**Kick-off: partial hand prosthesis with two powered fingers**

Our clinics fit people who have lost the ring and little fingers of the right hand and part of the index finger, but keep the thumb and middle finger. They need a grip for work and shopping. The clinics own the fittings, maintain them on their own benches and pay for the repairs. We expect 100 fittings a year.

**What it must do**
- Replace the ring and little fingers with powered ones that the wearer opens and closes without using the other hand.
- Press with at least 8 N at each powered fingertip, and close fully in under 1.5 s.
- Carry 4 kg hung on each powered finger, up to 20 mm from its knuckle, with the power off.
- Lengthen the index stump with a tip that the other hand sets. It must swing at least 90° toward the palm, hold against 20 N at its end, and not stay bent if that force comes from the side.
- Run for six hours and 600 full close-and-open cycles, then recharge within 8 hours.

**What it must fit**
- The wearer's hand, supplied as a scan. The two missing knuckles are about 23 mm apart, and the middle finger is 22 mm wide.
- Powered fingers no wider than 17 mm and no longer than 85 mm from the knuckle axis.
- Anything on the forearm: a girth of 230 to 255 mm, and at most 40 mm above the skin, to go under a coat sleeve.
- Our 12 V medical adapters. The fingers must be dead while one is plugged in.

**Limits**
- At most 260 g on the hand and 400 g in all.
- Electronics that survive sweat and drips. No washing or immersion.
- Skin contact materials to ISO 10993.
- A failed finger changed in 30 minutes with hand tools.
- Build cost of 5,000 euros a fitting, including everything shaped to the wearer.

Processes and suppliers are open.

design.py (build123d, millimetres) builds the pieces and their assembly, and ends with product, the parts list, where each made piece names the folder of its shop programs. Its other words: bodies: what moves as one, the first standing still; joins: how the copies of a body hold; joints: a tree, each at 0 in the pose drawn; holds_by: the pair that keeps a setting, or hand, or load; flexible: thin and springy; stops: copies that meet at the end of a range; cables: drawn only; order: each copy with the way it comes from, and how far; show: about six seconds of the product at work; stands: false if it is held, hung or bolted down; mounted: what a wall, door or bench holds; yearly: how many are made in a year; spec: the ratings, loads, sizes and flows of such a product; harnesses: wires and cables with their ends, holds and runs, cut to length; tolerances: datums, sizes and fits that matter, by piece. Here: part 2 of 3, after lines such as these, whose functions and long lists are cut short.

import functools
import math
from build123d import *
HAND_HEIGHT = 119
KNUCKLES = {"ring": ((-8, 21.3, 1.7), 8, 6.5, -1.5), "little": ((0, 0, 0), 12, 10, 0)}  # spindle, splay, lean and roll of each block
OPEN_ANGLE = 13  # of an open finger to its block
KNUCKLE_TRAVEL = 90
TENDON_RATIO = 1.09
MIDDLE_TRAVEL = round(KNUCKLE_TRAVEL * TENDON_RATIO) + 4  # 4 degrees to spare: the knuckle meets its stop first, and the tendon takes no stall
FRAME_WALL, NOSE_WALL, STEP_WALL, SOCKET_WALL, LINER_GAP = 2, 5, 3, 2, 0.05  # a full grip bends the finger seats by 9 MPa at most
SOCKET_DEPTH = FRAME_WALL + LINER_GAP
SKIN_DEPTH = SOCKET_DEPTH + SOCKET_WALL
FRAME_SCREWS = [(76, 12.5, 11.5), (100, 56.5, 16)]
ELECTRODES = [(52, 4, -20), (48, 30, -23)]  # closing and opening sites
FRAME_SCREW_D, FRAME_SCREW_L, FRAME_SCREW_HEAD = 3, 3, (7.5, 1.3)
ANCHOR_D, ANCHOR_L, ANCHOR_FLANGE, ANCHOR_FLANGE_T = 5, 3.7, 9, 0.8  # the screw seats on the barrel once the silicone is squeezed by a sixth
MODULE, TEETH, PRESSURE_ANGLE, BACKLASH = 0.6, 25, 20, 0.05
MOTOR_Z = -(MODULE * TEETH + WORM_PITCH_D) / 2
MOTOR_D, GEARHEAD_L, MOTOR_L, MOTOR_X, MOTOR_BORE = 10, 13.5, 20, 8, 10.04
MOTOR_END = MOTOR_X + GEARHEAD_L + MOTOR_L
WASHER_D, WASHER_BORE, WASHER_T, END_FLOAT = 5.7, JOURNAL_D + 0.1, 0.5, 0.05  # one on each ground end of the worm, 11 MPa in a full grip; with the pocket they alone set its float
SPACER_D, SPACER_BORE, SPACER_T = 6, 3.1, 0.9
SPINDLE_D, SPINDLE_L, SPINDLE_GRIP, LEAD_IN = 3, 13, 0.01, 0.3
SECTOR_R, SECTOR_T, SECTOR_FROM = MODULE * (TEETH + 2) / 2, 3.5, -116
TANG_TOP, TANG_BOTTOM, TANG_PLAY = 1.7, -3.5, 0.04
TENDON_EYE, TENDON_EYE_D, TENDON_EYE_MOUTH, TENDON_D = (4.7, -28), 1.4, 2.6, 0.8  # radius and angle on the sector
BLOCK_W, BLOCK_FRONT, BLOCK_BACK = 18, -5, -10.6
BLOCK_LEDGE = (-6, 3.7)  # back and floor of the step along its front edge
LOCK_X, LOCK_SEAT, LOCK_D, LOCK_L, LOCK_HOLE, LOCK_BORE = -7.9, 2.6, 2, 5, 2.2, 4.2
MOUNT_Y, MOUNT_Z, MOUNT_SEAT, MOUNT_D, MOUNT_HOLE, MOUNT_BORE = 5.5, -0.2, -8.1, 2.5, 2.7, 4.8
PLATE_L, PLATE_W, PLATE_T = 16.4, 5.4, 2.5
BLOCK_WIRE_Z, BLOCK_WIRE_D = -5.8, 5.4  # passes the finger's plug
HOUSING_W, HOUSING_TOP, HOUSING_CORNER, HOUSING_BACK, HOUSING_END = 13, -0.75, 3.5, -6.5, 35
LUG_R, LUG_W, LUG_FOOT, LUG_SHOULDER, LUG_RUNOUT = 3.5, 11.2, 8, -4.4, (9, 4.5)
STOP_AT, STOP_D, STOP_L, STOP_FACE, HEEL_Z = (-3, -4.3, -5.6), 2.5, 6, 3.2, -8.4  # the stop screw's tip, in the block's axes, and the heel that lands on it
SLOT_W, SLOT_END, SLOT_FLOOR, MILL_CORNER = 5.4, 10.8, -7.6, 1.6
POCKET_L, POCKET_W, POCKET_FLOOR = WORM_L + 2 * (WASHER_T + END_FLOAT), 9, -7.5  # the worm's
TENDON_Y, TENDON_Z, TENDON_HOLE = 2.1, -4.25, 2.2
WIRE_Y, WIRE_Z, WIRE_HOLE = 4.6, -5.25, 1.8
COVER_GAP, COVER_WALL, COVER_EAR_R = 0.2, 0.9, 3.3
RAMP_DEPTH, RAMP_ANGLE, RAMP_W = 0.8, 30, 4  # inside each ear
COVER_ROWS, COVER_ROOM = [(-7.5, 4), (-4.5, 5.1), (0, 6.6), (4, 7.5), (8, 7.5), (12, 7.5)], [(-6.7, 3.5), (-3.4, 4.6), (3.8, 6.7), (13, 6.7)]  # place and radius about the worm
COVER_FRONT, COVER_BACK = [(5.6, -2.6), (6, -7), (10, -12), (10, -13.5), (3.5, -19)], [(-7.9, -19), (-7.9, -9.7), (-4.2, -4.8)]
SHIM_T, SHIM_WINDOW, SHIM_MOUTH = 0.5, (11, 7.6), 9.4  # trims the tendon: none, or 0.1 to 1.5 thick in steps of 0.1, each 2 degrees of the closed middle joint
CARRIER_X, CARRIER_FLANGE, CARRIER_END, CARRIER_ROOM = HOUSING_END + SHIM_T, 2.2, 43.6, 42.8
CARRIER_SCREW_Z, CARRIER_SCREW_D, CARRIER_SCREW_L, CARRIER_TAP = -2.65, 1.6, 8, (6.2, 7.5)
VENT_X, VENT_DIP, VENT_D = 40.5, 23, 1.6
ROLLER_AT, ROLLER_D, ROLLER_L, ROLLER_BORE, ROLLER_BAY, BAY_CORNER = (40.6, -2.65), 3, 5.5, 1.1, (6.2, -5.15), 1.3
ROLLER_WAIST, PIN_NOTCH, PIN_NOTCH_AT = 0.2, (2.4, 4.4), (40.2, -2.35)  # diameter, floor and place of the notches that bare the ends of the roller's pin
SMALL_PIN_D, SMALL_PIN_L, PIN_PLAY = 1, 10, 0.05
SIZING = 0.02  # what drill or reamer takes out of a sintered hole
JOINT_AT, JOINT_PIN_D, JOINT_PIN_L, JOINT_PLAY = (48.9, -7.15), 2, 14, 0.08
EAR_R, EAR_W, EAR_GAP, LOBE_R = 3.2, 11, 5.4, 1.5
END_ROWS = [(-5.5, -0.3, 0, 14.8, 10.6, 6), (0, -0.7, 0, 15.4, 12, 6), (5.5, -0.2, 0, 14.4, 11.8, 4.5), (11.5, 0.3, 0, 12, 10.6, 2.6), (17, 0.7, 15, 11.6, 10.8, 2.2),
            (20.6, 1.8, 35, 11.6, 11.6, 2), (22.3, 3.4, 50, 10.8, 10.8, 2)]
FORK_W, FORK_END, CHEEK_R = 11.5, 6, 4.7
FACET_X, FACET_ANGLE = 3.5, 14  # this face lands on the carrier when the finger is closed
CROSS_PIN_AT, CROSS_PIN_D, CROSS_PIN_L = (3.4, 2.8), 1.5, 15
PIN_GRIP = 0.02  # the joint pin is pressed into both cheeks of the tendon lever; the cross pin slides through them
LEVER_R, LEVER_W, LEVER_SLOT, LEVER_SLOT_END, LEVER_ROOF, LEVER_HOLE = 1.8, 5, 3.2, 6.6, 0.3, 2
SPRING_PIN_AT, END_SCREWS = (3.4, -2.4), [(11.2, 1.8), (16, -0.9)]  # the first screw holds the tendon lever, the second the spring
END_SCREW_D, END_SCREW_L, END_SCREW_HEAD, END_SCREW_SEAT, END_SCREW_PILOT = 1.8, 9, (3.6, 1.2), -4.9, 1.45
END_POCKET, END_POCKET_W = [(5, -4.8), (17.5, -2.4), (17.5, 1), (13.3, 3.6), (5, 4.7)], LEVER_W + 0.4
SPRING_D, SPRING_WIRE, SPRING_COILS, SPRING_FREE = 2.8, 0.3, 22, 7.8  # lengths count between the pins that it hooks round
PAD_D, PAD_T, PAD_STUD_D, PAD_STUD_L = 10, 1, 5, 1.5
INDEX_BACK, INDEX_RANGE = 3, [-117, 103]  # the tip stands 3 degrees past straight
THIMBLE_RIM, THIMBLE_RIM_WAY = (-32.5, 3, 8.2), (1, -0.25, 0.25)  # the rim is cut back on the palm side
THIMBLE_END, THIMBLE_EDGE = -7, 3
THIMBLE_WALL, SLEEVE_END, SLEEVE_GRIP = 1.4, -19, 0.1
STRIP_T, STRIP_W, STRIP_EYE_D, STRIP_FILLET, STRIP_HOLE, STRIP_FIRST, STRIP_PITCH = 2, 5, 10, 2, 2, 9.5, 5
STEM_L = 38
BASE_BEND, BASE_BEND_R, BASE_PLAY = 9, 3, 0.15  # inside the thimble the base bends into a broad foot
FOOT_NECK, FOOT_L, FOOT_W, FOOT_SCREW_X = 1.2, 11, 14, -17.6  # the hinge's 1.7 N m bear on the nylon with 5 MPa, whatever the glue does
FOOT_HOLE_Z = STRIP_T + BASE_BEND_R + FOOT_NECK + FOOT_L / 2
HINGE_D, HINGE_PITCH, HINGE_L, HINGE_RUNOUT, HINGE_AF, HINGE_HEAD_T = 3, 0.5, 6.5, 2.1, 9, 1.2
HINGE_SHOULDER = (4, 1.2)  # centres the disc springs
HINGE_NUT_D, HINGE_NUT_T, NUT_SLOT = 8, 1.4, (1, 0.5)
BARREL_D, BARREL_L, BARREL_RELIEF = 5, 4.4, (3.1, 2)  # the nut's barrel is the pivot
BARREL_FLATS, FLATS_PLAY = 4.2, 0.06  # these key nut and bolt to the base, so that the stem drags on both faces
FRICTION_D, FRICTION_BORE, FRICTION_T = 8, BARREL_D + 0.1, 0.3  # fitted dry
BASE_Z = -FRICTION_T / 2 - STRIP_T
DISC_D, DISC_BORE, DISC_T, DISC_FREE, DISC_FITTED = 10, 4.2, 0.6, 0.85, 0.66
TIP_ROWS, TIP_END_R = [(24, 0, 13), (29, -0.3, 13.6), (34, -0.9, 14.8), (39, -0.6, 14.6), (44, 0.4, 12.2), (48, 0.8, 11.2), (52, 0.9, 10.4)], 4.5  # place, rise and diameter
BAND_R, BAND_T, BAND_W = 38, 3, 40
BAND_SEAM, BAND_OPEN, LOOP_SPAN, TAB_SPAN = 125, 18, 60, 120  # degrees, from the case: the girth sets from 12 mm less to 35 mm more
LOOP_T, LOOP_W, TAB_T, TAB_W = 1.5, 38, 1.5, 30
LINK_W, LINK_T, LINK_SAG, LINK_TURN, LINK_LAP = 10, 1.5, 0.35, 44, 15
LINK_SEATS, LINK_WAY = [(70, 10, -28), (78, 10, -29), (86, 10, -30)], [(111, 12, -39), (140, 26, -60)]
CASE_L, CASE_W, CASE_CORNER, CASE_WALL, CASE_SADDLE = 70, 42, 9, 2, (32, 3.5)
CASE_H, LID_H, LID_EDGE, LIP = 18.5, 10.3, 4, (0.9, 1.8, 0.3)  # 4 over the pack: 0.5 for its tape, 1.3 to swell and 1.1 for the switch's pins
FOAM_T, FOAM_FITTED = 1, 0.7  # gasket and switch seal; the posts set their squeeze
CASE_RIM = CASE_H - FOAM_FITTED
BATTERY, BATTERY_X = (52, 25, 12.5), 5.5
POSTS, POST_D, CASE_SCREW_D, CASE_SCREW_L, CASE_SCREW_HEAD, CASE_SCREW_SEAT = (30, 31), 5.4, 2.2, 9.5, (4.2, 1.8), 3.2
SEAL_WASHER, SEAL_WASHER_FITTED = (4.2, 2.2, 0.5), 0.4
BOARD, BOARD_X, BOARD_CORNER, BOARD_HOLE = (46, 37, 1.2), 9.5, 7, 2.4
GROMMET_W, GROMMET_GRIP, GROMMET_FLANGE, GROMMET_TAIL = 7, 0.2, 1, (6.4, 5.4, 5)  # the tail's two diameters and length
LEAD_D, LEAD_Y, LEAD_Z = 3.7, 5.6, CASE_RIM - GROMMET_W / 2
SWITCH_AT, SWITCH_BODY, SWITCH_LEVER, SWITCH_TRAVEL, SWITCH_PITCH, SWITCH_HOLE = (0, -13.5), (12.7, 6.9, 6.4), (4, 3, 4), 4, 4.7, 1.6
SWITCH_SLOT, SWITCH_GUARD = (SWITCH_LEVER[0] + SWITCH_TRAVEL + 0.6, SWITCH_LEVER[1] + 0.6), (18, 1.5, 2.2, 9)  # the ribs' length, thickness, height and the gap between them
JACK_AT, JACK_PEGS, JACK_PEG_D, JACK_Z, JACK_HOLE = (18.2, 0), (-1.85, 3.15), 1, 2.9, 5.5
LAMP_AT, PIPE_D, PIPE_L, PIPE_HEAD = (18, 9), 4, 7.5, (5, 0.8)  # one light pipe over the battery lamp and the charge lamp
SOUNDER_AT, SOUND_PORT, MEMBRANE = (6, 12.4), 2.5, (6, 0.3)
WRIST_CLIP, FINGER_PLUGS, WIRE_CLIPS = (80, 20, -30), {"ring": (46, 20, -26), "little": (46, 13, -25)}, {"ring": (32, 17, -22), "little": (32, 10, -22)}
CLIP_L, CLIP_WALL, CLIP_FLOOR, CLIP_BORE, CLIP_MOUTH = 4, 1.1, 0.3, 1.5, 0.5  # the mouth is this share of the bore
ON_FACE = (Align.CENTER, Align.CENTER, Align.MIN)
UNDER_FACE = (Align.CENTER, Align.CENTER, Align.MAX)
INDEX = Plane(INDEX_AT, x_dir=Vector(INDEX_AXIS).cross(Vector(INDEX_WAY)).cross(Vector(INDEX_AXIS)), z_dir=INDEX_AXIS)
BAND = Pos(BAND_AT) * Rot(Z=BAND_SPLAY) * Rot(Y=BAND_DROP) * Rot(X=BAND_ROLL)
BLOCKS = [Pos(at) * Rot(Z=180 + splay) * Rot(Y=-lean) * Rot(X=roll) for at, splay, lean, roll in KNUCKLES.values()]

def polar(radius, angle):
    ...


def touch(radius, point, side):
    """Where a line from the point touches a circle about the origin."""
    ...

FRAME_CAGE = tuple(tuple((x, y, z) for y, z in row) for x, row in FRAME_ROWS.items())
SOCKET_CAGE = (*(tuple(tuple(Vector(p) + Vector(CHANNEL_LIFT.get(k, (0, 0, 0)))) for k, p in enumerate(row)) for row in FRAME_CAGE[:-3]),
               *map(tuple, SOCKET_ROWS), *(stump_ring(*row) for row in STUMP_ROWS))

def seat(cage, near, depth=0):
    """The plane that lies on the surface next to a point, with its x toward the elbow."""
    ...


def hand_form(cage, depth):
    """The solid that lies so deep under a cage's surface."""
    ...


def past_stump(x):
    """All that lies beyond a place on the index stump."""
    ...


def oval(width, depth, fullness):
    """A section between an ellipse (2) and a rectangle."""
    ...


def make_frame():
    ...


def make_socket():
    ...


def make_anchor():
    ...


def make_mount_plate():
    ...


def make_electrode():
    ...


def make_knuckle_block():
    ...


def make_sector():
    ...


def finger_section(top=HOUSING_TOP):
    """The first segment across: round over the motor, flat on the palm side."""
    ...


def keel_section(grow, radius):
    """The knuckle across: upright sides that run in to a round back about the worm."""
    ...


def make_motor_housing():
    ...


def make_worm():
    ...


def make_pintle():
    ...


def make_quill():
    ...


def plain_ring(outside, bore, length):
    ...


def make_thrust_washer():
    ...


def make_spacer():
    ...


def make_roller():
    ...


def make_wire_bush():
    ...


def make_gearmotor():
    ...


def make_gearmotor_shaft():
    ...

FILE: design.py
def make_knuckle_cover():
    front, rear = touch(COVER_EAR_R, COVER_FRONT[0], 1), touch(COVER_EAR_R, COVER_BACK[-1], -1)
    ear, run = LUG_W / 2 + COVER_GAP, RAMP_DEPTH / math.tan(math.radians(RAMP_ANGLE))
    with BuildPart() as ramps:  # they spread the ears over the spindle, and take a nail to lift them off again
        with BuildSketch(Plane(Rot(Y=-math.degrees(math.atan2(front[1], front[0]))))):
            side = [(COVER_EAR_R - 2 * run, ear - RAMP_DEPTH), (COVER_EAR_R + run, ear + 2 * RAMP_DEPTH)]
            Polygon(*((x, -y) for x, y in side), *side[::-1], align=None)
        extrude(amount=2 * RAMP_W, both=True)
        Box(4 * COVER_EAR_R, 2 * HOUSING_W, RAMP_W, mode=Mode.INTERSECT)
    with BuildPart() as room:
        loft([Plane.YZ.offset(x) * keel_section(COVER_GAP, radius) for x, radius in COVER_ROOM], ruled=True)
        with Locations(*((0, side * (LUG_W / 2 + COVER_GAP + 1), LUG_SHOULDER + COVER_GAP) for side in (-1, 1))):
            Box(40, 2, 20, align=ON_FACE, mode=Mode.SUBTRACT)
    with BuildPart() as cover:
        loft([Plane.YZ.offset(x) * keel_section(COVER_GAP + COVER_WALL, radius) for x, radius in COVER_ROWS])
        with BuildSketch(Plane.XZ):
            with BuildLine():
                Polyline(front, *COVER_FRONT, *COVER_BACK, rear)
                ThreePointArc(rear, (0, COVER_EAR_R), front)
            make_face()
        extrude(amount=HOUSING_W, both=True, mode=Mode.INTERSECT)
        add(room.part, mode=Mode.SUBTRACT)
        add(ramps.part, mode=Mode.SUBTRACT)
        with Locations(Plane.XZ):  # the ears snap over the spindle's ends
            Cylinder((SPINDLE_D + COVER_GAP) / 2, SPINDLE_L + 0.4, mode=Mode.SUBTRACT)
    return cover.part


def shim_outline():
    with BuildSketch(mode=Mode.PRIVATE) as outline:
        add(finger_section())
        with Locations((0, MOTOR_Z)):
            Circle(MOTOR_D / 2 + 0.1, mode=Mode.SUBTRACT)
            Rectangle(SHIM_MOUTH, HOUSING_W, align=(Align.CENTER, Align.MAX), mode=Mode.SUBTRACT)
            RectangleRounded(*SHIM_WINDOW, 1, align=(Align.CENTER, Align.MIN), mode=Mode.SUBTRACT)
        SlotCenterPoint((0, TENDON_Z), (0, CARRIER_SCREW_Z), CARRIER_SCREW_D + 0.2, mode=Mode.SUBTRACT)
        fillet(outline.vertices().group_by(Axis.Y)[0], 0.4)
    return outline.sketch


def make_tendon_shim():
    with BuildPart() as shim:  # with the roller out and the carrier's screw eased, it clips over the motor from the palm side, astride tendon and wires
        extrude(shim_outline(), SHIM_T, dir=(0, 0, 1))
    return shim.part


def make_carrier():
    (x, z), lobe = JOINT_AT, Vector(JOINT_AT) + Vector(SPRING_PIN_AT)
    lead = Edge.make_line((WIRE_Y, WIRE_Z), (0, MOTOR_Z))
    with BuildPart() as carrier:
        extrude(Plane.YZ.offset(CARRIER_X) * finger_section(), CARRIER_END - CARRIER_X, dir=(1, 0, 0))
        with BuildSketch(Plane.XZ):  # an end segment that is pushed shut stops on this bevel
            with Locations(Pos(JOINT_AT) * Rot(Z=MIDDLE_TRAVEL) * Pos(FACET_X, CHEEK_R) * Rot(Z=FACET_ANGLE)):
                Rectangle(6, 3, align=(Align.MIN, Align.MAX))
        extrude(amount=HOUSING_W, both=True, mode=Mode.SUBTRACT)
        with BuildSketch(*(Plane.XZ.offset(y) for y in (EAR_GAP / 2, -EAR_W / 2))):  # two ears, each with a lobe for the spring's pin
            Polygon((CARRIER_ROOM, z - 6.5), (lobe.X, lobe.Y - LOBE_R), (lobe.X, z), (x, z + 0.8), (CARRIER_ROOM, z + 0.8), align=None)
            with Locations(JOINT_AT):
                Circle(EAR_R)
            with Locations(lobe):
                Circle(LOBE_R)
        extrude(amount=(EAR_W - EAR_GAP) / 2)
        with BuildSketch(Plane.XY.offset(ROLLER_BAY[1])):  # the roller's bay; the flange behind it holds the fingertip on
            with Locations((CARRIER_X + CARRIER_FLANGE, 0)):
                RectangleRounded(CARRIER_END - CARRIER_X - CARRIER_FLANGE + BAY_CORNER, ROLLER_BAY[0], BAY_CORNER, align=(Align.MIN, Align.CENTER))
        extrude(amount=6, mode=Mode.SUBTRACT)
        with BuildSketch(Plane.YZ.offset(CARRIER_X)):  # sits on the motor's end, and leads its wires to the housing's drilling
            with Locations((0, MOTOR_Z)):
                Circle(MOTOR_D / 2 + 0.1)
            with Locations((WIRE_Y, WIRE_Z)):
                Circle(CLIP_BORE / 2)
            SlotArc(lead, CLIP_MOUTH * CLIP_BORE)
        extrude(amount=MOTOR_END + 0.5 - CARRIER_X, mode=Mode.SUBTRACT)
        with BuildSketch(Plane.YZ.offset(CARRIER_ROOM)):
            SlotArc(lead, WIRE_HOLE)
        extrude(amount=CARRIER_X + CARRIER_FLANGE - CARRIER_ROOM, mode=Mode.SUBTRACT)
        with BuildSketch(Plane.YZ.offset(CARRIER_X)):
            with Locations((0, CARRIER_SCREW_Z)):
                Circle(CARRIER_SCREW_D / 2 + 0.1)
            with Locations((-TENDON_Y, TENDON_Z), (TENDON_Y, TENDON_Z)):
                Circle(TENDON_D / 2 + 0.3)
        extrude(amount=CARRIER_FLANGE + BAY_CORNER, mode=Mode.SUBTRACT)
        with BuildSketch(Plane.XZ):
            with Locations(JOINT_AT):
                Circle((JOINT_PIN_D + JOINT_PLAY) / 2)
            with Locations(ROLLER_AT):
                Circle((SMALL_PIN_D - SIZING) / 2)
            with Locations(lobe):  # the end segment's cheeks shut this pin in
                Circle((SMALL_PIN_D + PIN_PLAY - SIZING) / 2)
        extrude(amount=HOUSING_W, both=True, mode=Mode.SUBTRACT)
        with Locations(*(Plane((PIN_NOTCH_AT[0], side * PIN_NOTCH[1], PIN_NOTCH_AT[1]), z_dir=(0, side, 0)) for side in (-1, 1))):
            Cylinder(PIN_NOTCH[0] / 2, HOUSING_W / 2, align=ON_FACE, mode=Mode.SUBTRACT)
        with Locations(*(Plane((VENT_X, 0, MOTOR_Z), z_dir=(0, *polar(1, a))).offset(HOUSING_W / 2) for a in (-VENT_DIP, 180 + VENT_DIP))):  # at the motor's brush end
            Hole(VENT_D / 2, HOUSING_W - MOTOR_D)
    return carrier.part


def lever_outline():
    with BuildSketch(mode=Mode.PRIVATE) as outline:
        Polygon((0, 0), END_SCREWS[0], CROSS_PIN_AT, align=None)
        offset(amount=LEVER_R)
    return outline.sketch


def lever_slot(end):
    with BuildSketch(mode=Mode.PRIVATE) as slot:
        SlotOverall(2 * end, LEVER_SLOT)
    return slot.sketch


def make_tendon_lever():
    with BuildPart() as lever:  # leads the tendon's pull, 85 N for 10 N at the pad, from the cross pin to the joint pin, past the nylon
        extrude(Plane.XZ * lever_outline(), LEVER_W / 2, both=True)
        with BuildSketch(Plane.XZ):
            for at, d in (((0, 0), JOINT_PIN_D - PIN_GRIP), (CROSS_PIN_AT, CROSS_PIN_D + PIN_PLAY), (END_SCREWS[0], LEVER_HOLE)):
                with Locations(at):
                    Circle(d / 2)
        extrude(amount=LEVER_W, both=True, mode=Mode.SUBTRACT)
        extrude(lever_slot(LEVER_SLOT_END), 6, both=True, mode=Mode.SUBTRACT)  # for the tendon's eyes
        extrude(Pos(Z=LEVER_ROOF) * lever_slot(END_SCREWS[1][0]), -3, mode=Mode.SUBTRACT)  # for the spring
    return lever.part


def end_plane(x, z, tilt):
    along, up = polar(1, tilt)
    return Plane((x, 0, z), x_dir=(0, 1, 0), z_dir=(along, 0, up))


def make_end_segment():
    heel = CARRIER_END - JOINT_AT[0]
    with BuildPart() as segment:
        loft([end_plane(*row[:3]) * oval(*row[3:]) for row in END_ROWS])
        with BuildSketch(Plane.XZ):  # round cheeks, whose heels stop on the carrier when the finger is straight
            with BuildLine():
                CenterArc((0, 0), CHEEK_R, 90, 90)
                Polyline((-CHEEK_R, 0), (heel, -2), (heel, -10), (30, -10), (30, CHEEK_R + (30 - FACET_X) * math.tan(math.radians(FACET_ANGLE))), (FACET_X, CHEEK_R), (0, CHEEK_R))
            make_face()
        extrude(amount=10, both=True, mode=Mode.INTERSECT)
        with BuildSketch():
            RectangleRounded(2 * FORK_END, FORK_W, 0.55)
        extrude(amount=10, both=True, mode=Mode.SUBTRACT)
        with BuildSketch(Plane.XZ):  # the pocket's end stops the spring with its loop in line with the second screw
            Polygon(*END_POCKET, align=None)
        extrude(amount=END_POCKET_W / 2, both=True, mode=Mode.SUBTRACT)
        with BuildSketch(Plane.XZ):
            Circle((JOINT_PIN_D + PIN_PLAY - SIZING) / 2)
        extrude(amount=10, both=True, mode=Mode.SUBTRACT)
        with Locations(*(Plane((0, side * END_ROWS[1][3] / 2, 0), z_dir=(0, side, 0)) for side in (-1, 1))):
            Cone(JOINT_PIN_D / 2 - LEAD_IN, JOINT_PIN_D / 2 + 3 * LEAD_IN, 4 * LEAD_IN, mode=Mode.SUBTRACT)
        with BuildSketch(Plane.XZ):  # the cross pin's knurl grips in the thumb side's cheek, and a punch through the other pushes it out
            with Locations(CROSS_PIN_AT):
                Circle((CROSS_PIN_D - SIZING) / 2)
        extrude(amount=10, both=True, mode=Mode.SUBTRACT)
        with Locations(*(Plane((x, END_SCREW_SEAT, z), z_dir=(0, -1, 0)) for x, z in END_SCREWS)):
            Cylinder(END_SCREW_HEAD[0] / 2 + 0.15, 3, align=ON_FACE, mode=Mode.SUBTRACT)
            Cylinder(END_SCREW_PILOT / 2, END_SCREW_L + 0.5, align=UNDER_FACE, mode=Mode.SUBTRACT)
        with Locations(end_plane(*END_ROWS[-1][:3])):
            Hole(PAD_STUD_D / 2 + 0.05, PAD_STUD_L + 0.1)
    return segment.part


def make_pad():
    with BuildPart() as pad:
        Cylinder(PAD_D / 2, PAD_T, align=ON_FACE)
        fillet(pad.edges().sort_by(Axis.Z)[-1], 0.6)
        Cylinder(PAD_STUD_D / 2, PAD_STUD_L, align=UNDER_FACE)
    return pad.part


SPRING_L = round(math.dist(SPRING_PIN_AT, END_SCREWS[1]) - (SMALL_PIN_D + END_SCREW_D) / 2, 2)


def make_return_spring():
    return plain_ring(SPRING_D, SPRING_D - 2 * SPRING_WIRE, SPRING_L)


# ---- Index unit
def make_thimble():
    to_index = INDEX.location.inverse()
    with BuildPart() as thimble:
        add(to_index * hand_form(SOCKET_CAGE, FRAME_WALL - THIMBLE_WALL))
        add(Solid.make_cone(17, 35, 40, Plane(THIMBLE_RIM, z_dir=THIMBLE_RIM_WAY)), mode=Mode.INTERSECT)
        split(bisect_by=Plane.YZ.offset(THIMBLE_END), keep=Keep.BOTTOM)
        fillet(thimble.faces().sort_by(Axis.X)[-1].edges(), THIMBLE_EDGE)
        add(to_index * (hand_form(SOCKET_CAGE, SOCKET_DEPTH + SLEEVE_GRIP) - past_stump(SLEEVE_END)), mode=Mode.SUBTRACT)
        foot_x, neck_z = -BASE_BEND - BASE_BEND_R - STRIP_T / 2, BASE_Z + STRIP_T / 2
        with BuildSketch(Plane.XZ.offset(-STRIP_W / 2 - BASE_PLAY)):  # the hinge's base slides in from the back of the stump, and black epoxy fills the slot behind it
            with BuildLine():
                FilletPolyline((0, neck_z), (foot_x, neck_z), (foot_x, BASE_Z + FOOT_HOLE_Z), radius=BASE_BEND_R + STRIP_T / 2)
                offset(amount=STRIP_T / 2 + BASE_PLAY)
            make_face()
        extrude(amount=2 * FOOT_W, dir=(0, -1, 0), mode=Mode.SUBTRACT)
        with Locations((foot_x, FOOT_W / 2 + BASE_PLAY, BASE_Z + FOOT_HOLE_Z - FOOT_NECK / 2)):
            Box(STRIP_T + 2 * BASE_PLAY, 2 * FOOT_W, FOOT_NECK + FOOT_L + 2 * BASE_PLAY, align=(Align.CENTER, Align.MAX, Align.CENTER), mode=Mode.SUBTRACT)
        with Locations(Plane((FOOT_SCREW_X, 0, BASE_Z + FOOT_HOLE_Z), z_dir=(-1, 0, 0))):  # a screw from inside pins the foot
            Cylinder(END_SCREW_HEAD[0] / 2 + 0.15, 3, align=ON_FACE, mode=Mode.SUBTRACT)
            Cylinder(END_SCREW_PILOT / 2, END_SCREW_L + 0.5, align=UNDER_FACE, mode=Mode.SUBTRACT)
    return thimble.part


def strip_outline(length):
    with BuildSketch(mode=Mode.PRIVATE) as outline:
        Circle(STRIP_EYE_D / 2)
        with Locations((length / 2, 0)):
            RectangleRounded(length, STRIP_W, 1)
        fillet([v for v in outline.vertices() if abs(abs(v.Y) - STRIP_W / 2) < 0.01 and v.X < STRIP_EYE_D / 2], STRIP_FILLET)
    return outline.sketch


def strip_holes(length):
    return [(STRIP_FIRST + k * STRIP_PITCH, 0) for k in range(int((length - STRIP_FIRST - 2.5) / STRIP_PITCH) + 1)]


def make_index_stem():
    with BuildPart() as stem:
        extrude(strip_outline(STEM_L), STRIP_T, dir=(0, 0, 1))
        Hole(FRICTION_BORE / 2)
        with Locations(*strip_holes(STEM_L)):
            Hole(STRIP_HOLE / 2)
    return stem.part


def foot_outline():
    """The base beyond its bend."""
    with BuildSketch(mode=Mode.PRIVATE) as outline:
        Rectangle(2 * FOOT_NECK, STRIP_W, align=(Align.MIN, Align.CENTER))
        with Locations((FOOT_NECK + FOOT_L / 2, 0)):
            RectangleRounded(FOOT_L, FOOT_W, STRIP_FILLET)
        fillet(outline.vertices().sort_by_distance((FOOT_NECK, 0))[:2], 1)
    return outline.sketch


def make_hinge_base():
    with BuildPart() as base:
        with BuildSketch():
            add(strip_outline(2 * BASE_BEND))
            split(bisect_by=Plane.YZ.offset(BASE_BEND), keep=Keep.BOTTOM)
        extrude(amount=STRIP_T, dir=(0, 0, 1))
        revolve(base.faces().sort_by(Axis.X)[-1], Axis((BASE_BEND, 0, STRIP_T + BASE_BEND_R), (0, -1, 0)), 90)
        extrude(Plane((BASE_BEND + BASE_BEND_R, 0, STRIP_T + BASE_BEND_R), x_dir=(0, 0, 1), z_dir=(1, 0, 0)) * foot_outline(), STRIP_T, dir=(1, 0, 0))
        with Locations(Plane((BASE_BEND + BASE_BEND_R + STRIP_T, 0, FOOT_HOLE_Z), z_dir=(1, 0, 0))):
            Hole(STRIP_HOLE / 2, STRIP_T)
        with BuildSketch():
            Circle(FRICTION_BORE / 2)
            Rectangle(STRIP_EYE_D, BARREL_FLATS + FLATS_PLAY, mode=Mode.INTERSECT)
        extrude(amount=STRIP_T, mode=Mode.SUBTRACT)
    return base.part


HINGE_GRIP = DISC_T + DISC_FITTED + 2 * (STRIP_T + FRICTION_T)


def make_hinge_bolt():
    with BuildPart() as bolt:
        with BuildSketch():
            RegularPolygon(HINGE_AF / 2, 6, major_radius=False)
        extrude(amount=-HINGE_HEAD_T)
        Cylinder(HINGE_SHOULDER[0] / 2, HINGE_SHOULDER[1], align=ON_FACE)
        Cylinder(HINGE_D / 2, HINGE_L, align=ON_FACE)
        chamfer(bolt.edges().sort_by(Axis.Z)[-1], LEAD_IN)
    return bolt.part


def make_hinge_nut():
    with BuildPart() as nut:
        Cylinder(HINGE_NUT_D / 2, HINGE_NUT_T, align=UNDER_FACE)
        Cylinder(BARREL_D / 2, BARREL_L, align=ON_FACE)
        with Locations((0, 0, BARREL_L)):
            CounterBoreHole(HINGE_D / 2, BARREL_RELIEF[0] / 2, BARREL_RELIEF[1])
            with GridLocations(0, BARREL_FLATS + 1, 1, 2):
                Box(BARREL_D, 1, STRIP_T, align=UNDER_FACE, mode=Mode.SUBTRACT)
        with Locations((0, 0, -HINGE_NUT_T)):
            Box(HINGE_NUT_D + 1, *NUT_SLOT, align=ON_FACE, mode=Mode.SUBTRACT)
    return nut.part


def make_friction_washer():
    return plain_ring(FRICTION_D, FRICTION_BORE, FRICTION_T)


def make_disc_spring():
    with BuildPart() as disc:  # drawn unloaded
        with BuildSketch(Plane.XZ):
            Polygon((DISC_BORE / 2, 0), (DISC_D / 2, DISC_FREE - DISC_T), (DISC_D / 2, DISC_FREE), (DISC_BORE / 2, DISC_T), align=None)
        revolve(axis=Axis.Z)
    return disc.part


def index_tip_form():
    with BuildPart(mode=Mode.PRIVATE) as form:
        for x, rise, d in TIP_ROWS:
            with BuildSketch(Plane((x, rise, 0), x_dir=(0, -1, 1), z_dir=(1, 0, 0))):
                Circle(d / 2)
        loft()
        fillet(form.faces().sort_by(Axis.X)[-1].edges(), TIP_END_R)
    return form.part


def stem_slot():
    return Box(2 * STEM_L, STRIP_W + 0.1, STRIP_T + 0.1, mode=Mode.PRIVATE)


def make_index_tip():
    with BuildPart() as tip:
        add(index_tip_form())
        add(stem_slot(), mode=Mode.SUBTRACT)
    return tip.part


# ---- Forearm band
def wrap(radius, thickness, width, start, span):
    """A strip bent round the arm, from an angle that counts from the case toward +y."""
    with BuildPart() as strip:
        with BuildSketch(Plane(Rot(X=90 - start))):
            with Locations((BAND_W / 2, radius + thickness / 2)):
                Rectangle(width, thickness)
        revolve(axis=Axis((0, 0, 0), (-1, 0, 0)), revolution_arc=span)
    return strip.part


def make_band():
    return wrap(BAND_R, BAND_T, BAND_W, BAND_SEAM + BAND_OPEN / 2, 360 - BAND_OPEN)


def make_loop_strip():
    return wrap(BAND_R + BAND_T, LOOP_T, LOOP_W, BAND_SEAM + BAND_OPEN / 2, LOOP_SPAN)  # loop tape, one on each end of the band


def make_closing_tab():
    return wrap(BAND_R + BAND_T + LOOP_T, TAB_T, TAB_W, BAND_SEAM - TAB_SPAN / 2, TAB_SPAN)  # hook tape


def link_planes():
    """The middle of the link strap, from inside the frame to the outside of the band."""
    on_band = [Plane(BAND * Rot(X=-LINK_TURN) * Pos(x, 0, BAND_R + BAND_T + LINK_T / 2)) for x in (0, LINK_LAP)]
    free = [Plane(p, x_dir=on_band[0].x_dir, z_dir=on_band[0].z_dir) for p in LINK_WAY]
    return [seat(FRAME_CAGE, p, FRAME_WALL + LINK_T / 2) for p in LINK_SEATS] + free + on_band


def make_link_strap():
    with BuildSketch() as section:  # cupped, as it lies on the arm
        with BuildLine():
            sides = [ThreePointArc((-LINK_W / 2, z - LINK_SAG), (0, z), (LINK_W / 2, z - LINK_SAG)) for z in (-LINK_T / 2, LINK_T / 2)]
            for end in (0, 1):
                Line(*(side @ end for side in sides))
        make_face()
    with BuildPart() as strap:
        loft([Plane(s.origin, x_dir=s.y_dir, z_dir=s.x_dir) * section.sketch for s in link_planes()])
    return strap.part


def post_places(x=BOARD_X):
    return [(x + i * POSTS[0] / 2, j * POSTS[1] / 2) for i in (-1, 1) for j in (-1, 1)]


def end_posts():
    """Two more, beyond the board, draw the lid down at the lead's end."""
    return [(-x, y) for x, y in post_places()[2:]]


def case_outline(inset):
    with BuildSketch(mode=Mode.PRIVATE) as outline:
        RectangleRounded(CASE_L - 2 * inset, CASE_W - 2 * inset, CASE_CORNER - inset)
    return outline.sketch


def grommet_outline(grow):
    """About the lead: round below, and flush with the case's rim above."""
    with BuildSketch(mode=Mode.PRIVATE) as outline:
        Circle(GROMMET_W / 2 + grow)
        split(bisect_by=Plane.XZ)
        Rectangle(GROMMET_W + 2 * grow, GROMMET_W / 2, align=(Align.CENTER, Align.MIN))
    return outline.sketch


def make_lead_grommet():
    root, tip, length = GROMMET_TAIL
    with BuildPart() as grommet:  # bonded on the lead and filled with silicone; its flanges lead a pull into the case's wall
        extrude(grommet_outline(0), CASE_WALL, dir=(0, 0, 1))
        for z in (-GROMMET_FLANGE, CASE_WALL):
            extrude(Pos(Z=z) * grommet_outline(GROMMET_FLANGE), GROMMET_FLANGE, dir=(0, 0, 1))
        with Locations((0, 0, -GROMMET_FLANGE)):
            Cone(tip / 2, root / 2, length, align=UNDER_FACE)
        Hole(LEAD_D / 2)
    return grommet.part


def make_case_gasket():
    with BuildPart() as gasket:
        with BuildSketch():
            add(case_outline(0))
            add(case_outline(CASE_WALL), mode=Mode.SUBTRACT)
        extrude(amount=FOAM_T)
    return gasket.part


def make_switch_seal():
    with BuildPart() as seal:  # between the sealed switch and the lid
        with BuildSketch():
            RectangleRounded(*SWITCH_BODY[:2], 0.5)
            RectangleRounded(*SWITCH_SLOT, 0.5, mode=Mode.SUBTRACT)
        extrude(amount=FOAM_T)
    return seal.part


def make_jack_cap():
    with BuildPart() as cap:
        with BuildSketch():
            with Locations((0, 1.5)):
                SlotOverall(10.5, 7.5, rotation=90)
        extrude(amount=1)
        Cylinder(JACK_HOLE / 2 + 0.15, CASE_WALL, align=UNDER_FACE)
        chamfer(cap.edges().sort_by(Axis.Z)[0], LEAD_IN)
    return cap.part

def make_case():
    with BuildPart() as case:
        extrude(case_outline(0), CASE_RIM)
        fillet(case.faces().sort_by(Axis.Z)[0].edges(), CASE_WALL)
        with Locations(((BAND_W - CASE_L) / 2 + 2, 0)):
            Box(BAND_W - 4, *CASE_SADDLE, align=UNDER_FACE)
        with Locations((0, 0, -BAND_R - BAND_T)):
            Cylinder(BAND_R + BAND_T + 0.05, CASE_L, rotation=(0, 90, 0), mode=Mode.SUBTRACT)
        extrude(Pos(Z=CASE_WALL) * case_outline(CASE_WALL), CASE_H, mode=Mode.SUBTRACT)
        with BuildSketch(Plane.XY.offset(CASE_WALL)):
            with Locations(*((x, y + math.copysign(2, y)) for x, y in post_places() + end_posts())):
                Rectangle(POST_D, 4)
        extrude(amount=CASE_RIM - CASE_WALL)
        for places, top in ((post_places(), CASE_H), (end_posts(), CASE_H + BOARD[2])):
            with Locations(*((x, y, top) for x, y in places)):
                Cylinder(POST_D / 2, top - CASE_WALL, align=UNDER_FACE)
                Hole(0.4 * CASE_SCREW_D, CASE_SCREW_L - 1)
        extrude(Plane.YZ.offset(-CASE_L / 2) * Pos(LEAD_Y, LEAD_Z) * grommet_outline(-GROMMET_GRIP), CASE_WALL, dir=(1, 0, 0), mode=Mode.SUBTRACT)
    return case.part


def make_lid():
    (lip_t, lip_h, lip_play), (guard_l, guard_t, guard_h, guard_gap) = LIP, SWITCH_GUARD
    with BuildPart() as room:
        extrude(case_outline(CASE_WALL), LID_H - CASE_WALL)
        fillet(room.faces().sort_by(Axis.Z)[-1].edges(), LID_EDGE - CASE_WALL)
    with BuildPart() as lid:
        extrude(case_outline(0), LID_H)
        fillet(lid.faces().sort_by(Axis.Z)[-1].edges(), LID_EDGE)
        add(room.part, mode=Mode.SUBTRACT)
        for inset, height in ((CASE_WALL, lip_h), (CASE_WALL + lip_play, -lip_h)):  # a lip round the lead's end locates it in the case
            with BuildSketch():
                add(case_outline(inset))
                add(case_outline(CASE_WALL + lip_play + lip_t), mode=Mode.SUBTRACT)
                split(bisect_by=Plane.YZ.offset(end_posts()[0][0] - POST_D / 2 - 1), keep=Keep.BOTTOM)
                with Locations((-CASE_L / 2, LEAD_Y)):
                    Rectangle(4 * CASE_WALL, GROMMET_W + 2 * (GROMMET_FLANGE + lip_play), mode=Mode.SUBTRACT)
            extrude(amount=height, dir=(0, 0, 1))
        with BuildSketch(Plane.XY.offset(BOARD[2])):  # these posts clamp the board
            with Locations(*post_places(), *end_posts()):
                Circle(POST_D / 2 + 0.5)
        extrude(amount=LID_H - BOARD[2] - 1)
        with Locations(*((x, y, LID_H) for x, y in post_places() + end_posts())):
            CounterBoreHole(BOARD_HOLE / 2, CASE_SCREW_HEAD[0] / 2 + 0.2, LID_H - CASE_SCREW_SEAT + SEAL_WASHER_FITTED)
        with Locations((BOARD_X + SWITCH_AT[0], SWITCH_AT[1], LID_H)):
            Box(*SWITCH_SLOT, 4 * CASE_WALL, mode=Mode.SUBTRACT)
        with BuildSketch(*(Plane.XZ.offset(side * (guard_gap + guard_t) / 2 - SWITCH_AT[1]) for side in (-1, 1))):  # two ribs stand higher than the lever: a fingertip goes between them, and a brush doesn't throw it
            with Locations((BOARD_X + SWITCH_AT[0], LID_H + guard_h)):
                Trapezoid(guard_l, guard_h + CASE_WALL / 2, 40, align=(Align.CENTER, Align.MAX))
        extrude(amount=guard_t / 2, both=True)
        with Locations(Plane((CASE_L / 2, JACK_AT[1], BOARD[2] + JACK_Z), z_dir=(1, 0, 0))):
            Hole(JACK_HOLE / 2, 3 * CASE_WALL)
        for (x, y), d in ((LAMP_AT, PIPE_D + 0.2), (SOUNDER_AT, SOUND_PORT)):
            with Locations((BOARD_X + x, y, LID_H)):
                Hole(d / 2, 2 * CASE_WALL)
    return lid.part


def make_light_pipe():
    with BuildPart() as pipe:
        Cylinder(PIPE_HEAD[0] / 2, PIPE_HEAD[1], align=ON_FACE)
        fillet(pipe.edges().sort_by(Axis.Z)[-1], 0.6)
        Cylinder(PIPE_D / 2, PIPE_L, align=UNDER_FACE)
    return pipe.part


def make_vent_membrane():
    with BuildPart() as membrane:  # shuts the sound port against water
        Cylinder(MEMBRANE[0] / 2, MEMBRANE[1], align=UNDER_FACE)
    return membrane.part


def switch_pins():
    return [(k * SWITCH_PITCH, 0) for k in (-1, 0, 1)]


def make_controller_board():
    with BuildPart() as board:
        with BuildSketch():
            RectangleRounded(*BOARD[:2], BOARD_CORNER)
            with Locations(*post_places(0)):
                Circle(BOARD_HOLE / 2, mode=Mode.SUBTRACT)
            with Locations(SWITCH_AT), Locations(*switch_pins()):
                Circle(SWITCH_HOLE / 2, mode=Mode.SUBTRACT)
            with Locations(*((JACK_AT[0] + x, JACK_AT[1]) for x in JACK_PEGS)):
                Circle(JACK_PEG_D / 2, mode=Mode.SUBTRACT)
        extrude(amount=BOARD[2])
    return board.part


def make_battery():
    with BuildPart() as battery:
        Box(*BATTERY, align=ON_FACE)
        fillet(battery.edges().filter_by(Axis.X), 2)
    return battery.part


def make_switch_body():
    with BuildPart() as body:
        Box(*SWITCH_BODY, align=ON_FACE)
        with Locations((0, 0, SWITCH_BODY[2])):
            Box(SWITCH_LEVER[0] + SWITCH_TRAVEL + 0.04, SWITCH_LEVER[1] + 0.1, 2, mode=Mode.SUBTRACT)
        with Locations(*switch_pins()):
            Box(1.2, 0.4, 2.2, align=UNDER_FACE)
    return body.part


def make_switch_lever():
    with BuildPart() as lever:  # drawn switched on
        with Locations((-SWITCH_TRAVEL / 2, 0, SWITCH_BODY[2] - 0.95)):
            Box(*SWITCH_LEVER[:2], SWITCH_LEVER[2] + 0.95, align=ON_FACE)
    return lever.part


# ---- Standard parts
def screw(d, length, head, crown, key, lobed=False):
    """A socket screw whose head (diameter, height) has its edge rounded by crown."""
    with BuildPart() as part:
        Cylinder(head[0] / 2, head[1], align=ON_FACE)
        fillet(part.edges().sort_by(Axis.Z)[-1], crown)
        Cylinder(d / 2, length, align=UNDER_FACE)
        chamfer(part.edges().sort_by(Axis.Z)[0], 0.12 * d)
        with BuildSketch(Plane.XY.offset(head[1])):
            if lobed:
                Circle(key / 2)
                with PolarLocations(0.55 * key, 6):
                    Circle(0.19 * key, mode=Mode.SUBTRACT)
            else:
                RegularPolygon(key / 2, 6, major_radius=False)
        extrude(amount=-0.65 * head[1], mode=Mode.SUBTRACT)
    return part.part


def make_stop_screw():
    with BuildPart() as part:
        Cylinder(STOP_D / 2, STOP_L, align=UNDER_FACE)
        chamfer(part.edges().sort_by(Axis.Z)[0], LEAD_IN)
        with BuildSketch():
            RegularPolygon(0.65, 6, major_radius=False)
        extrude(amount=-2, mode=Mode.SUBTRACT)
    return part.part


def dowel(d, length):
    with BuildPart() as part:
        Cylinder(d / 2, length, align=ON_FACE)
        chamfer(part.edges().filter_by(GeomType.CIRCLE), d / 10)
    return part.part


# ---- Places
HAND = Pos(Z=HAND_HEIGHT)
BASES = [HAND * block for block in BLOCKS]
FIRSTS = [base * Rot(Y=-OPEN_ANGLE) for base in BASES]
ENDS = [first * Pos(JOINT_AT[0], 0, JOINT_AT[1]) for first in FIRSTS]
HINGE = HAND * INDEX.location
BOLT_Z = BASE_Z - DISC_FITTED - DISC_T
CASE = HAND * BAND * Pos(CASE_L / 2, 0, BAND_R + BAND_T)
SWITCH = CASE * Pos(BOARD_X + SWITCH_AT[0], SWITCH_AT[1], CASE_H + BOARD[2])
GROMMET = CASE * Plane.YZ.offset(-CASE_L / 2).location * Pos(LEAD_Y, LEAD_Z)
FRAME_SEATS = [HAND * seat(FRAME_CAGE, p).location for p in FRAME_SCREWS]
ELECTRODE_SEATS = [HAND * seat(SOCKET_CAGE, p, SKIN_DEPTH).location for p in ELECTRODES]


def along(x, y=0.0, z=MOTOR_Z):
    """A place whose z runs toward the fingertip."""
    return Pos(x, y, z) * Rot(Y=90)


def across(at, y):
    """A place whose z runs across the finger, toward the thumb."""
    return Pos(at[0], y, at[1]) * Rot(X=90)


if __name__ == "__main__":
    block, sector, housing, worm, pintle = make_knuckle_block(), make_sector(), make_motor_housing(), make_worm(), make_pintle()
    washer, spacer, roller, gearmotor, shaft = make_thrust_washer(), make_spacer(), make_roller(), make_gearmotor(), make_gearmotor_shaft()
    cover, carrier, segment, pad, spring = make_knuckle_cover(), make_carrier(), make_end_segment(), make_pad(), make_return_spring()
    anchor, plate, electrode, bush, shim = make_anchor(), make_mount_plate(), make_electrode(), make_wire_bush(), make_tendon_shim()
    quill, friction_washer, disc, loop_strip = make_quill(), make_friction_washer(), make_disc_spring(), make_loop_strip()
    frame_screw = screw(FRAME_SCREW_D, FRAME_SCREW_L, FRAME_SCREW_HEAD, 1.1, 2)
    mount_screw = screw(MOUNT_D, 10, (4.5, 2.5), 0.25, 2)
    lock_screw = screw(LOCK_D, LOCK_L, (3.8, 2), 0.3, 1.75, lobed=True)
    carrier_screw = screw(CARRIER_SCREW_D, CARRIER_SCREW_L, (3.2, 1.3), 0.8, 1.3)
    end_screw = screw(END_SCREW_D, END_SCREW_L, END_SCREW_HEAD, 0.8, 1.3)
    case_screw = screw(CASE_SCREW_D, CASE_SCREW_L, CASE_SCREW_HEAD, 0.8, 1.5)
    seal_washer = plain_ring(*SEAL_WASHER)
    spindle, joint_pin, cross_pin = dowel(SPINDLE_D, SPINDLE_L), dowel(JOINT_PIN_D, JOINT_PIN_L), dowel(CROSS_PIN_D, CROSS_PIN_L)
    small_pin, lever, stop_screw = dowel(SMALL_PIN_D, SMALL_PIN_L), make_tendon_lever(), make_stop_screw()
    spring_rise = math.degrees(math.atan2(END_SCREWS[1][1] - SPRING_PIN_AT[1], END_SCREWS[1][0] - SPRING_PIN_AT[0]))
    assembly = Compound(children=[
        HAND * make_frame(),  # Frame-1
        HAND * make_socket(),  # Socket-1
        *[s * frame_screw for s in FRAME_SEATS],  # Frame screw
        *[s * Pos(Z=-ANCHOR_L) * anchor for s in FRAME_SEATS],  # Anchor
        *[s * electrode for s in ELECTRODE_SEATS],  # Electrode
        *[b * Plane.YZ.offset(BLOCK_BACK - NOSE_WALL - PLATE_T).location * Pos(Y=MOUNT_Z) * plate for b in BASES],  # Mount plate
        *[b * block for b in BASES],  # Knuckle block
        *[b * along(BLOCK_BACK, WIRE_Y, BLOCK_WIRE_Z) * bush for b in BASES],  # Wire bush
        *[b * Pos(STOP_AT) * Rot(Y=-90) * Pos(Z=STOP_L) * stop_screw for b in BASES],  # Stop screw
        *[b * along(MOUNT_SEAT, y, MOUNT_Z) * mount_screw for b in BASES for y in (-MOUNT_Y, MOUNT_Y)],  # Mount screw
        *[b * Pos(LOCK_X, 0, LOCK_SEAT) * lock_screw for b in BASES],  # Lock screw
        *[b * across((0, 0), 0) * sector for b in BASES],  # Sector
        *[f * housing for f in FIRSTS],  # Motor housing
        *[f * across((0, 0), SPINDLE_L / 2) * spindle for f in FIRSTS],  # Spindle
        *[f * across((0, 0), y) * spacer for f in FIRSTS for y in (SLOT_W / 2, SPACER_T - SLOT_W / 2)],  # Spacer
        *[f * along(MOTOR_X) * gearmotor for f in FIRSTS],  # Gearmotor
        *[f * along(MOTOR_X) * shaft for f in FIRSTS],  # Gearmotor shaft
        *[f * along(0) * worm for f in FIRSTS],  # Worm
        *[f * along(x) * washer for f in FIRSTS for x in (-POCKET_L / 2, POCKET_L / 2 - WASHER_T)],  # Thrust washer
        *[f * along(-POCKET_L / 2) * pintle for f in FIRSTS],  # Pintle
        *[f * along(POCKET_L / 2) * Rot(X=180) * quill for f in FIRSTS],  # Quill
        *[f * cover for f in FIRSTS],  # Knuckle cover
        *[f * Plane.YZ.offset(HOUSING_END).location * shim for f in FIRSTS],  # Tendon shim
        *[f * carrier for f in FIRSTS],  # Carrier
        *[f * along(CARRIER_X + CARRIER_FLANGE, 0, CARRIER_SCREW_Z) * carrier_screw for f in FIRSTS],  # Carrier screw
        *[f * across(ROLLER_AT, ROLLER_L / 2) * roller for f in FIRSTS],  # Roller
        *[f * across(ROLLER_AT, SMALL_PIN_L / 2) * small_pin for f in FIRSTS],  # Roller pin
        *[e * across(SPRING_PIN_AT, SMALL_PIN_L / 2) * small_pin for e in ENDS],  # Hook pin
        *[e * segment for e in ENDS],  # End segment
        *[e * lever for e in ENDS],  # Tendon lever
        *[e * across((0, 0), JOINT_PIN_L / 2) * joint_pin for e in ENDS],  # Joint pin
        *[e * across(CROSS_PIN_AT, CROSS_PIN_L / 2) * cross_pin for e in ENDS],  # Cross pin
        *[e * across(at, END_SCREW_SEAT) * end_screw for e in ENDS for at in END_SCREWS],  # End screw
        *[e * Pos(SPRING_PIN_AT[0], 0, SPRING_PIN_AT[1]) * Rot(Y=90 - spring_rise) * Pos(Z=SMALL_PIN_D / 2) * spring for e in ENDS],  # Return spring
        *[e * end_plane(*END_ROWS[-1][:3]).location * pad for e in ENDS],  # Pad
        HINGE * make_thimble(),  # Thimble-1
        HINGE * Pos(Z=BASE_Z) * Rot(Z=180) * make_hinge_base(),  # Hinge base-1
        HINGE * Pos(FOOT_SCREW_X, 0, BASE_Z + FOOT_HOLE_Z) * Rot(Y=-90) * end_screw,  # Foot screw-1
        *[HINGE * Pos(Z=z) * friction_washer for z in (-FRICTION_T / 2, FRICTION_T / 2 + STRIP_T)],  # Friction washer
        HINGE * Pos(Z=FRICTION_T / 2) * Rot(Z=-INDEX_BACK) * make_index_stem(),  # Index stem-1
        *[HINGE * Pos(Z=BOLT_Z + z) * disc for z in (DISC_T, 0)],  # Disc spring
        HINGE * Pos(Z=BOLT_Z) * Rot(Z=15) * make_hinge_bolt(),  # Hinge bolt-1
        HINGE * Pos(Z=BOLT_Z + HINGE_GRIP) * Rot(X=180) * make_hinge_nut(),  # Hinge nut-1
        HINGE * Pos(Z=(FRICTION_T + STRIP_T) / 2) * Rot(Z=-INDEX_BACK) * make_index_tip(),  # Index tip-1
        HAND * make_link_strap(),  # Link strap-1
        HAND * BAND * make_band(),  # Band-1
        *[HAND * BAND * Rot(X=a) * loop_strip for a in (0, LOOP_SPAN + BAND_OPEN)],  # Loop strip
        HAND * BAND * make_closing_tab(),  # Closing tab-1
        CASE * make_case(),  # Case-1
        CASE * Pos(BATTERY_X, 0, CASE_WALL) * make_battery(),  # Battery-1
        CASE * Pos(BOARD_X, 0, CASE_H) * make_controller_board(),  # Controller board-1
        SWITCH * make_switch_body(),  # Switch body-1
        SWITCH * make_switch_lever(),  # Switch lever-1
        SWITCH * Pos(Z=SWITCH_BODY[2]) * make_switch_seal(),  # Switch seal-1
        GROMMET * make_lead_grommet(),  # Lead grommet-1
        CASE * Pos(Z=CASE_RIM) * make_case_gasket(),  # Case gasket-1
        CASE * Pos(Z=CASE_H) * make_lid(),  # Lid-1
        CASE * Pos(BOARD_X + LAMP_AT[0], LAMP_AT[1], CASE_H + LID_H) * make_light_pipe(),  # Light pipe-1
        CASE * Pos(BOARD_X + SOUNDER_AT[0], SOUNDER_AT[1], CASE_H + LID_H - CASE_WALL) * make_vent_membrane(),  # Vent membrane-1
        CASE * along(CASE_L / 2, JACK_AT[1], CASE_H + BOARD[2] + JACK_Z) * make_jack_cap(),  # Jack cap-1
        *[CASE * Pos(x, y, CASE_H + CASE_SCREW_SEAT - SEAL_WASHER_FITTED) * seal_washer for x, y in post_places() + end_posts()],  # Sealing washer
        *[CASE * Pos(x, y, CASE_H + CASE_SCREW_SEAT) * case_screw for x, y in post_places() + end_posts()],  # Case screw
    ])


def point(place, *at):
    return [round(v, 3) for v in (place * Pos(*at)).position]


def way(place, *toward):
    return [round(v, 5) for v in ((place * Pos(*toward)).position - place.position).normalized()]


def made(folder, material, finish, *threads, **more):
    return {"folder": folder, "material": material, "finish": finish, **({"threads": list(threads)} if threads else {}), **more}


def thread(male, d, pitch, start, end):
    return {"male": male, "d": d, "pitch": pitch, "from": list(start), "to": list(end)}


def held_to(band, *faces):
    return {"general": "ISO 2768-mK", "features": [{"at": [round(v, 3) for v in at], "place": band} for at in faces]}


def tang_faces(play):
    """A point on each side of the tang, or of its window, in the block's axes."""
    x, gap = BLOCK_LEDGE[0] - LEAD_IN, play / 2
    return [*((x, side * (SECTOR_T / 2 + gap), (TANG_TOP + TANG_BOTTOM) / 2) for side in (-1, 1)), (x, 0, TANG_TOP + gap), (x, 0, TANG_BOTTOM - gap)]


def put(copies, place, toward, travel):
    return {"put": copies, "from": way(place, *toward), "travel": travel}


def powered_finger(n, name):
    """Bodies, joints, drive, tendon and order of assembly of one finger."""
    base, first, end = BASES[n - 1], FIRSTS[n - 1], ENDS[n - 1]
    one = lambda *pieces: [f"{p}-{n}" for p in pieces]
    two = lambda *pieces: [f"{p}-{k}" for p in pieces for k in (2 * n - 1, 2 * n)]
    link, screw_body, tip = f"{name} first segment", f"{name} worm shaft", f"{name} end segment"
    knuckle, middle, turn, bend = f"{name} knuckle", f"{name} middle joint", f"{name} worm", way(first, 0, -1, 0)
    eye, hook = polar(*TENDON_EYE), Vector(END_SCREWS[1]) - Vector(SPRING_PIN_AT)
    hooks = [Vector(SPRING_PIN_AT) + hook.normalized() * (SMALL_PIN_D / 2 + s) for s in (0, SPRING_L)]
    forward, under_roller = way(first, 1, 0, 0), ROLLER_AT[1] - (ROLLER_D + TENDON_D) / 2
    strands = [[["hand", point(base, eye[0], 0, eye[1]), way(base, 0, side, 0)],
                ["hand", point(base, eye[0] + TENDON_D, side * TENDON_Y, eye[1]), forward],
                [link, point(first, SLOT_END, side * TENDON_Y, TENDON_Z + 0.6), forward],
                [link, point(first, HOUSING_END, side * TENDON_Y, TENDON_Z), forward],
                [link, point(first, ROLLER_AT[0], side * 1.9, under_roller), forward],
                *([tip, point(end * Pos(CROSS_PIN_AT[0], side * 1.1, CROSS_PIN_AT[1]) * Rot(Y=a), 0, 0, (CROSS_PIN_D + TENDON_D) / 2), way(end * Rot(Y=a), 1, 0, 0)] for a in (0, 90, 180))]
               for side in (-1, 1)]
    return {
        "bodies": {link: one("Motor housing", "Spindle", "Gearmotor", "Pintle", "Quill", "Knuckle cover", "Tendon shim", "Carrier", "Carrier screw", "Roller", "Roller pin", "Hook pin") + two("Spacer", "Thrust washer"),
                   screw_body: one("Worm", "Gearmotor shaft"),
                   tip: one("End segment", "Tendon lever", "Joint pin", "Cross pin", "Pad", "Return spring") + two("End screw")},
        "joins": [[*one("Spindle", "Motor housing"), "press"], [*one("Knuckle cover", "Spindle"), "snap"], [*one("Roller pin", "Carrier"), "press"], [*one("Joint pin", "Tendon lever"), "press"],
                  [*one("Cross pin", "End segment"), "press"], [*one("Pintle", "Motor housing"), "press"], [*one("Quill", "Motor housing"), "press"], [*one("Wire bush", "Knuckle block"), "press"],
                  [*one("Pad", "End segment"), "glue"], [*one("Mount plate"), "Frame-1", "glue"],
                  # removable thread locker, against the motor's reaction and to keep the stop's setting
                  [*one("Gearmotor", "Motor housing"), "glue"], [*one("Stop screw", "Knuckle block"), "glue"]],
        "joints": [{"name": knuckle, "type": "hinge", "on": "hand", "moves": link, "at": point(first, 0, 0, 0), "axis": bend, "range": [0, KNUCKLE_TRAVEL]},
                   {"name": turn, "type": "hinge", "on": link, "moves": screw_body, "at": point(first, 0, 0, MOTOR_Z), "axis": forward},
                   {"name": middle, "type": "hinge", "on": link, "moves": tip, "at": point(end, 0, 0, 0), "axis": bend, "range": [0, MIDDLE_TRAVEL]}],
        # There is no encoder. Opening ends on the stop screw, and closing on the sector's horn.
        "stops": [{"joint": knuckle, "at": 0, "between": one("Motor housing", "Stop screw")}, {"joint": knuckle, "at": KNUCKLE_TRAVEL, "between": one("Motor housing", "Sector")},
                  *({"joint": middle, "at": at, "between": one("End segment", "Carrier")} for at in (0, MIDDLE_TRAVEL))],
        "couples": [{"follows": turn, "drive": knuckle, "ratio": TEETH, "between": one("Worm", "Sector")},
                    {"follows": middle, "drive": knuckle, "ratio": TENDON_RATIO, "cable": True}],  # the mean of a ratio that runs from 1.0 to 1.15
        # Teeth, worm bearings and spindle are packed with PTFE grease (friction 0.1): worm stage 29%, gearhead 73%. Past 0.02 A, an ampere gives 1.12 N m. A pad presses 10 N at the peak.
        "drives": [{"joint": knuckle, "by": one("Gearmotor", "Gearmotor shaft"), "rated": 0.49, "peak": 0.98, "speed": 80}],  # 0.45 and 0.9 A through 1600:1. A grip is held by the worm, with the motor off.
        "tools": [{"on": one("Pad")[0], "at": point(end * end_plane(*END_ROWS[-1][:3]).location, 0, 0, PAD_T), "payload_kg": 0.9}],
        "carries": [{"on": one("Motor housing"), "newtons": 49}],
        "springs": [{"copy": one("Return spring")[0], "from": [link, point(end, hooks[0].X, 0, hooks[0].Y)], "to": [tip, point(end, hooks[1].X, 0, hooks[1].Y)]}],
        # The tendon: one pre-stretched cord of braided LCP fibre (700 N), which doesn't creep, with an eye spliced in each end on a length jig. It runs through the sector
        # and under the roller; the cross pin goes through both eyes while the joint is held bent. A hundred full grips bed the splices and the teeth; then, and after a change of
        # tendon, the shim is picked that leaves the middle joint 4 to 6 degrees off its stop with the knuckle closed. It takes up strands from 0.5 short to 1 long.
        "cables": [{"d": TENDON_D, "finish": "#8c9a86 plastic", "through": strand} for strand in strands],
        "order": [{"group": f"{name} finger", "steps": [
            {"put": one("Motor housing")},
            put(two("Thrust washer"), first, (0, 0, -1), 15),
            put(one("Worm"), first, (0, 0, -1), 15),
            put(one("Pintle"), first, (-1, 0, 0), 10),
            put(one("Quill"), first, (1, 0, 0), 40),
            put(one("Gearmotor", "Gearmotor shaft"), first, (1, 0, 0), 45),
            put(one("Tendon shim"), first, (1, 0, 0), 12),
            put(one("Carrier"), first, (1, 0, 0), 15),
            put(one("Carrier screw"), first, (1, 0, 0), 25),
            put(one("Roller"), first, (0, 0, 1), 10),
            put(one("Roller pin", "Hook pin"), first, (0, 1, 0), 16),
            put(one("Sector"), first, (0, 0, 1), 20),
            put(two("Spacer"), first, (0, 0, 1), 12),
            put(one("Spindle"), first, (0, 1, 0), 16),
            put(one("Knuckle cover"), first, (-1, 0, 0), 25),
            {"group": f"{name} fingertip", "steps": [  # the spring is still slack, with its open hook at the pocket's mouth
                {"put": one("End segment")},
                put(one("Return spring"), end, (-hook.X, 0, -hook.Y), 25),
                put(one("Tendon lever"), end, (-1, 0, 0), 20),
                put(two("End screw"), end, (0, -1, 0), 14),
                put(one("Pad"), end * end_plane(*END_ROWS[-1][:3]).location, (0, 0, 1), 6)]},
            put([f"@{name} fingertip"], end, (hook.X, 0, hook.Y), 30),
            put(one("Joint pin"), end, (0, 1, 0), 18),  # then a spring puller, through the joint's open back, draws the hook 3.5 mm onto its pin
            put(one("Cross pin"), end, (0, -1, 0), 16)]},
            put(one("Mount plate"), base, (-1, 0, 0), 8),
            {"group": f"{name} block", "steps": [{"put": one("Knuckle block")}, put(one("Stop screw"), base, (-1, 0, 0), 10)]},
            put([f"@{name} block"], base, (1, 0, 0), 15),
            put(two("Mount screw"), base, (1, 0, 0), 15),
            put([f"@{name} finger"], base, (1, 0, 0), 20),
            put(one("Lock screw"), base, (0, 0, 1), 12),  # 0.2 N m, while the half-closed finger is pressed home on the sector's shoulder; tang and window are dry
            put(one("Wire bush"), base, (-1, 0, 0), 13)],
    }


FINGERS = [powered_finger(n, name) for n, name in enumerate(KNUCKLES, 1)]


def of_fingers(word):
    return [entry for finger in FINGERS for entry in finger[word]]


GEARMOTOR = ("coreless DC gear motor 10 mm, 7.4 V and 21300 rpm in short-time duty, 1.5 W at its nominal 4.5 V, 3.4 ohm, 3.3 mNm/A, "
             "with suppression capacitor and 64:1 planetary gearbox for that input speed, 333 rpm")
SLIDE_SWITCH = "sealed slide switch SPDT, IP67, 12.7 x 6.9, 4 mm travel, 3 A"
NYLON, STAINLESS, BRONZE = "#26272a plastic", "stainless steel", "phosphor bronze"

# J2 from pin 1 on: net, far end, colour and amps of the motors' wires; then signal and pins (supply, signal, screen) of each electrode's own screened cable
HAND_WIRES = [("RING_A", "ring.1", "red", 0.5), ("RING_B", "ring.2", "blue", 0.5), ("LITTLE_B", "little.2", "violet", 0.5), ("LITTLE_A", "little.1", "orange", 0.5)]
ELECTRODE_CABLES = {"closing electrode": ("EMG_CLOSE", (6, 7, 5)), "opening electrode": ("EMG_OPEN", (9, 8, 10))}


def in_channel(near, lift):
    """A place so far off the frame's inside, whose x runs to the elbow."""
    return HAND * seat(FRAME_CAGE, near, FRAME_WALL + lift).location


def clip(copy, place):
    return {"by": copy, "at": point(place, 0, 0, 0), "along": way(place, 1, 0, 0)}


def finger_plug(name, toward, **words):
    """One half of the pair that parts a finger from the hand's wires; it lies between frame and socket."""
    place = in_channel(FINGER_PLUGS[name], 2)
    return {"on": "Frame-1", "by": "PicoBlade 2", "at": point(place, 0, 0, 0), "out": way(place, toward, 0, 0), "row": way(place, 0, 1, 0), "keyed": "by the wires' colours", **words}
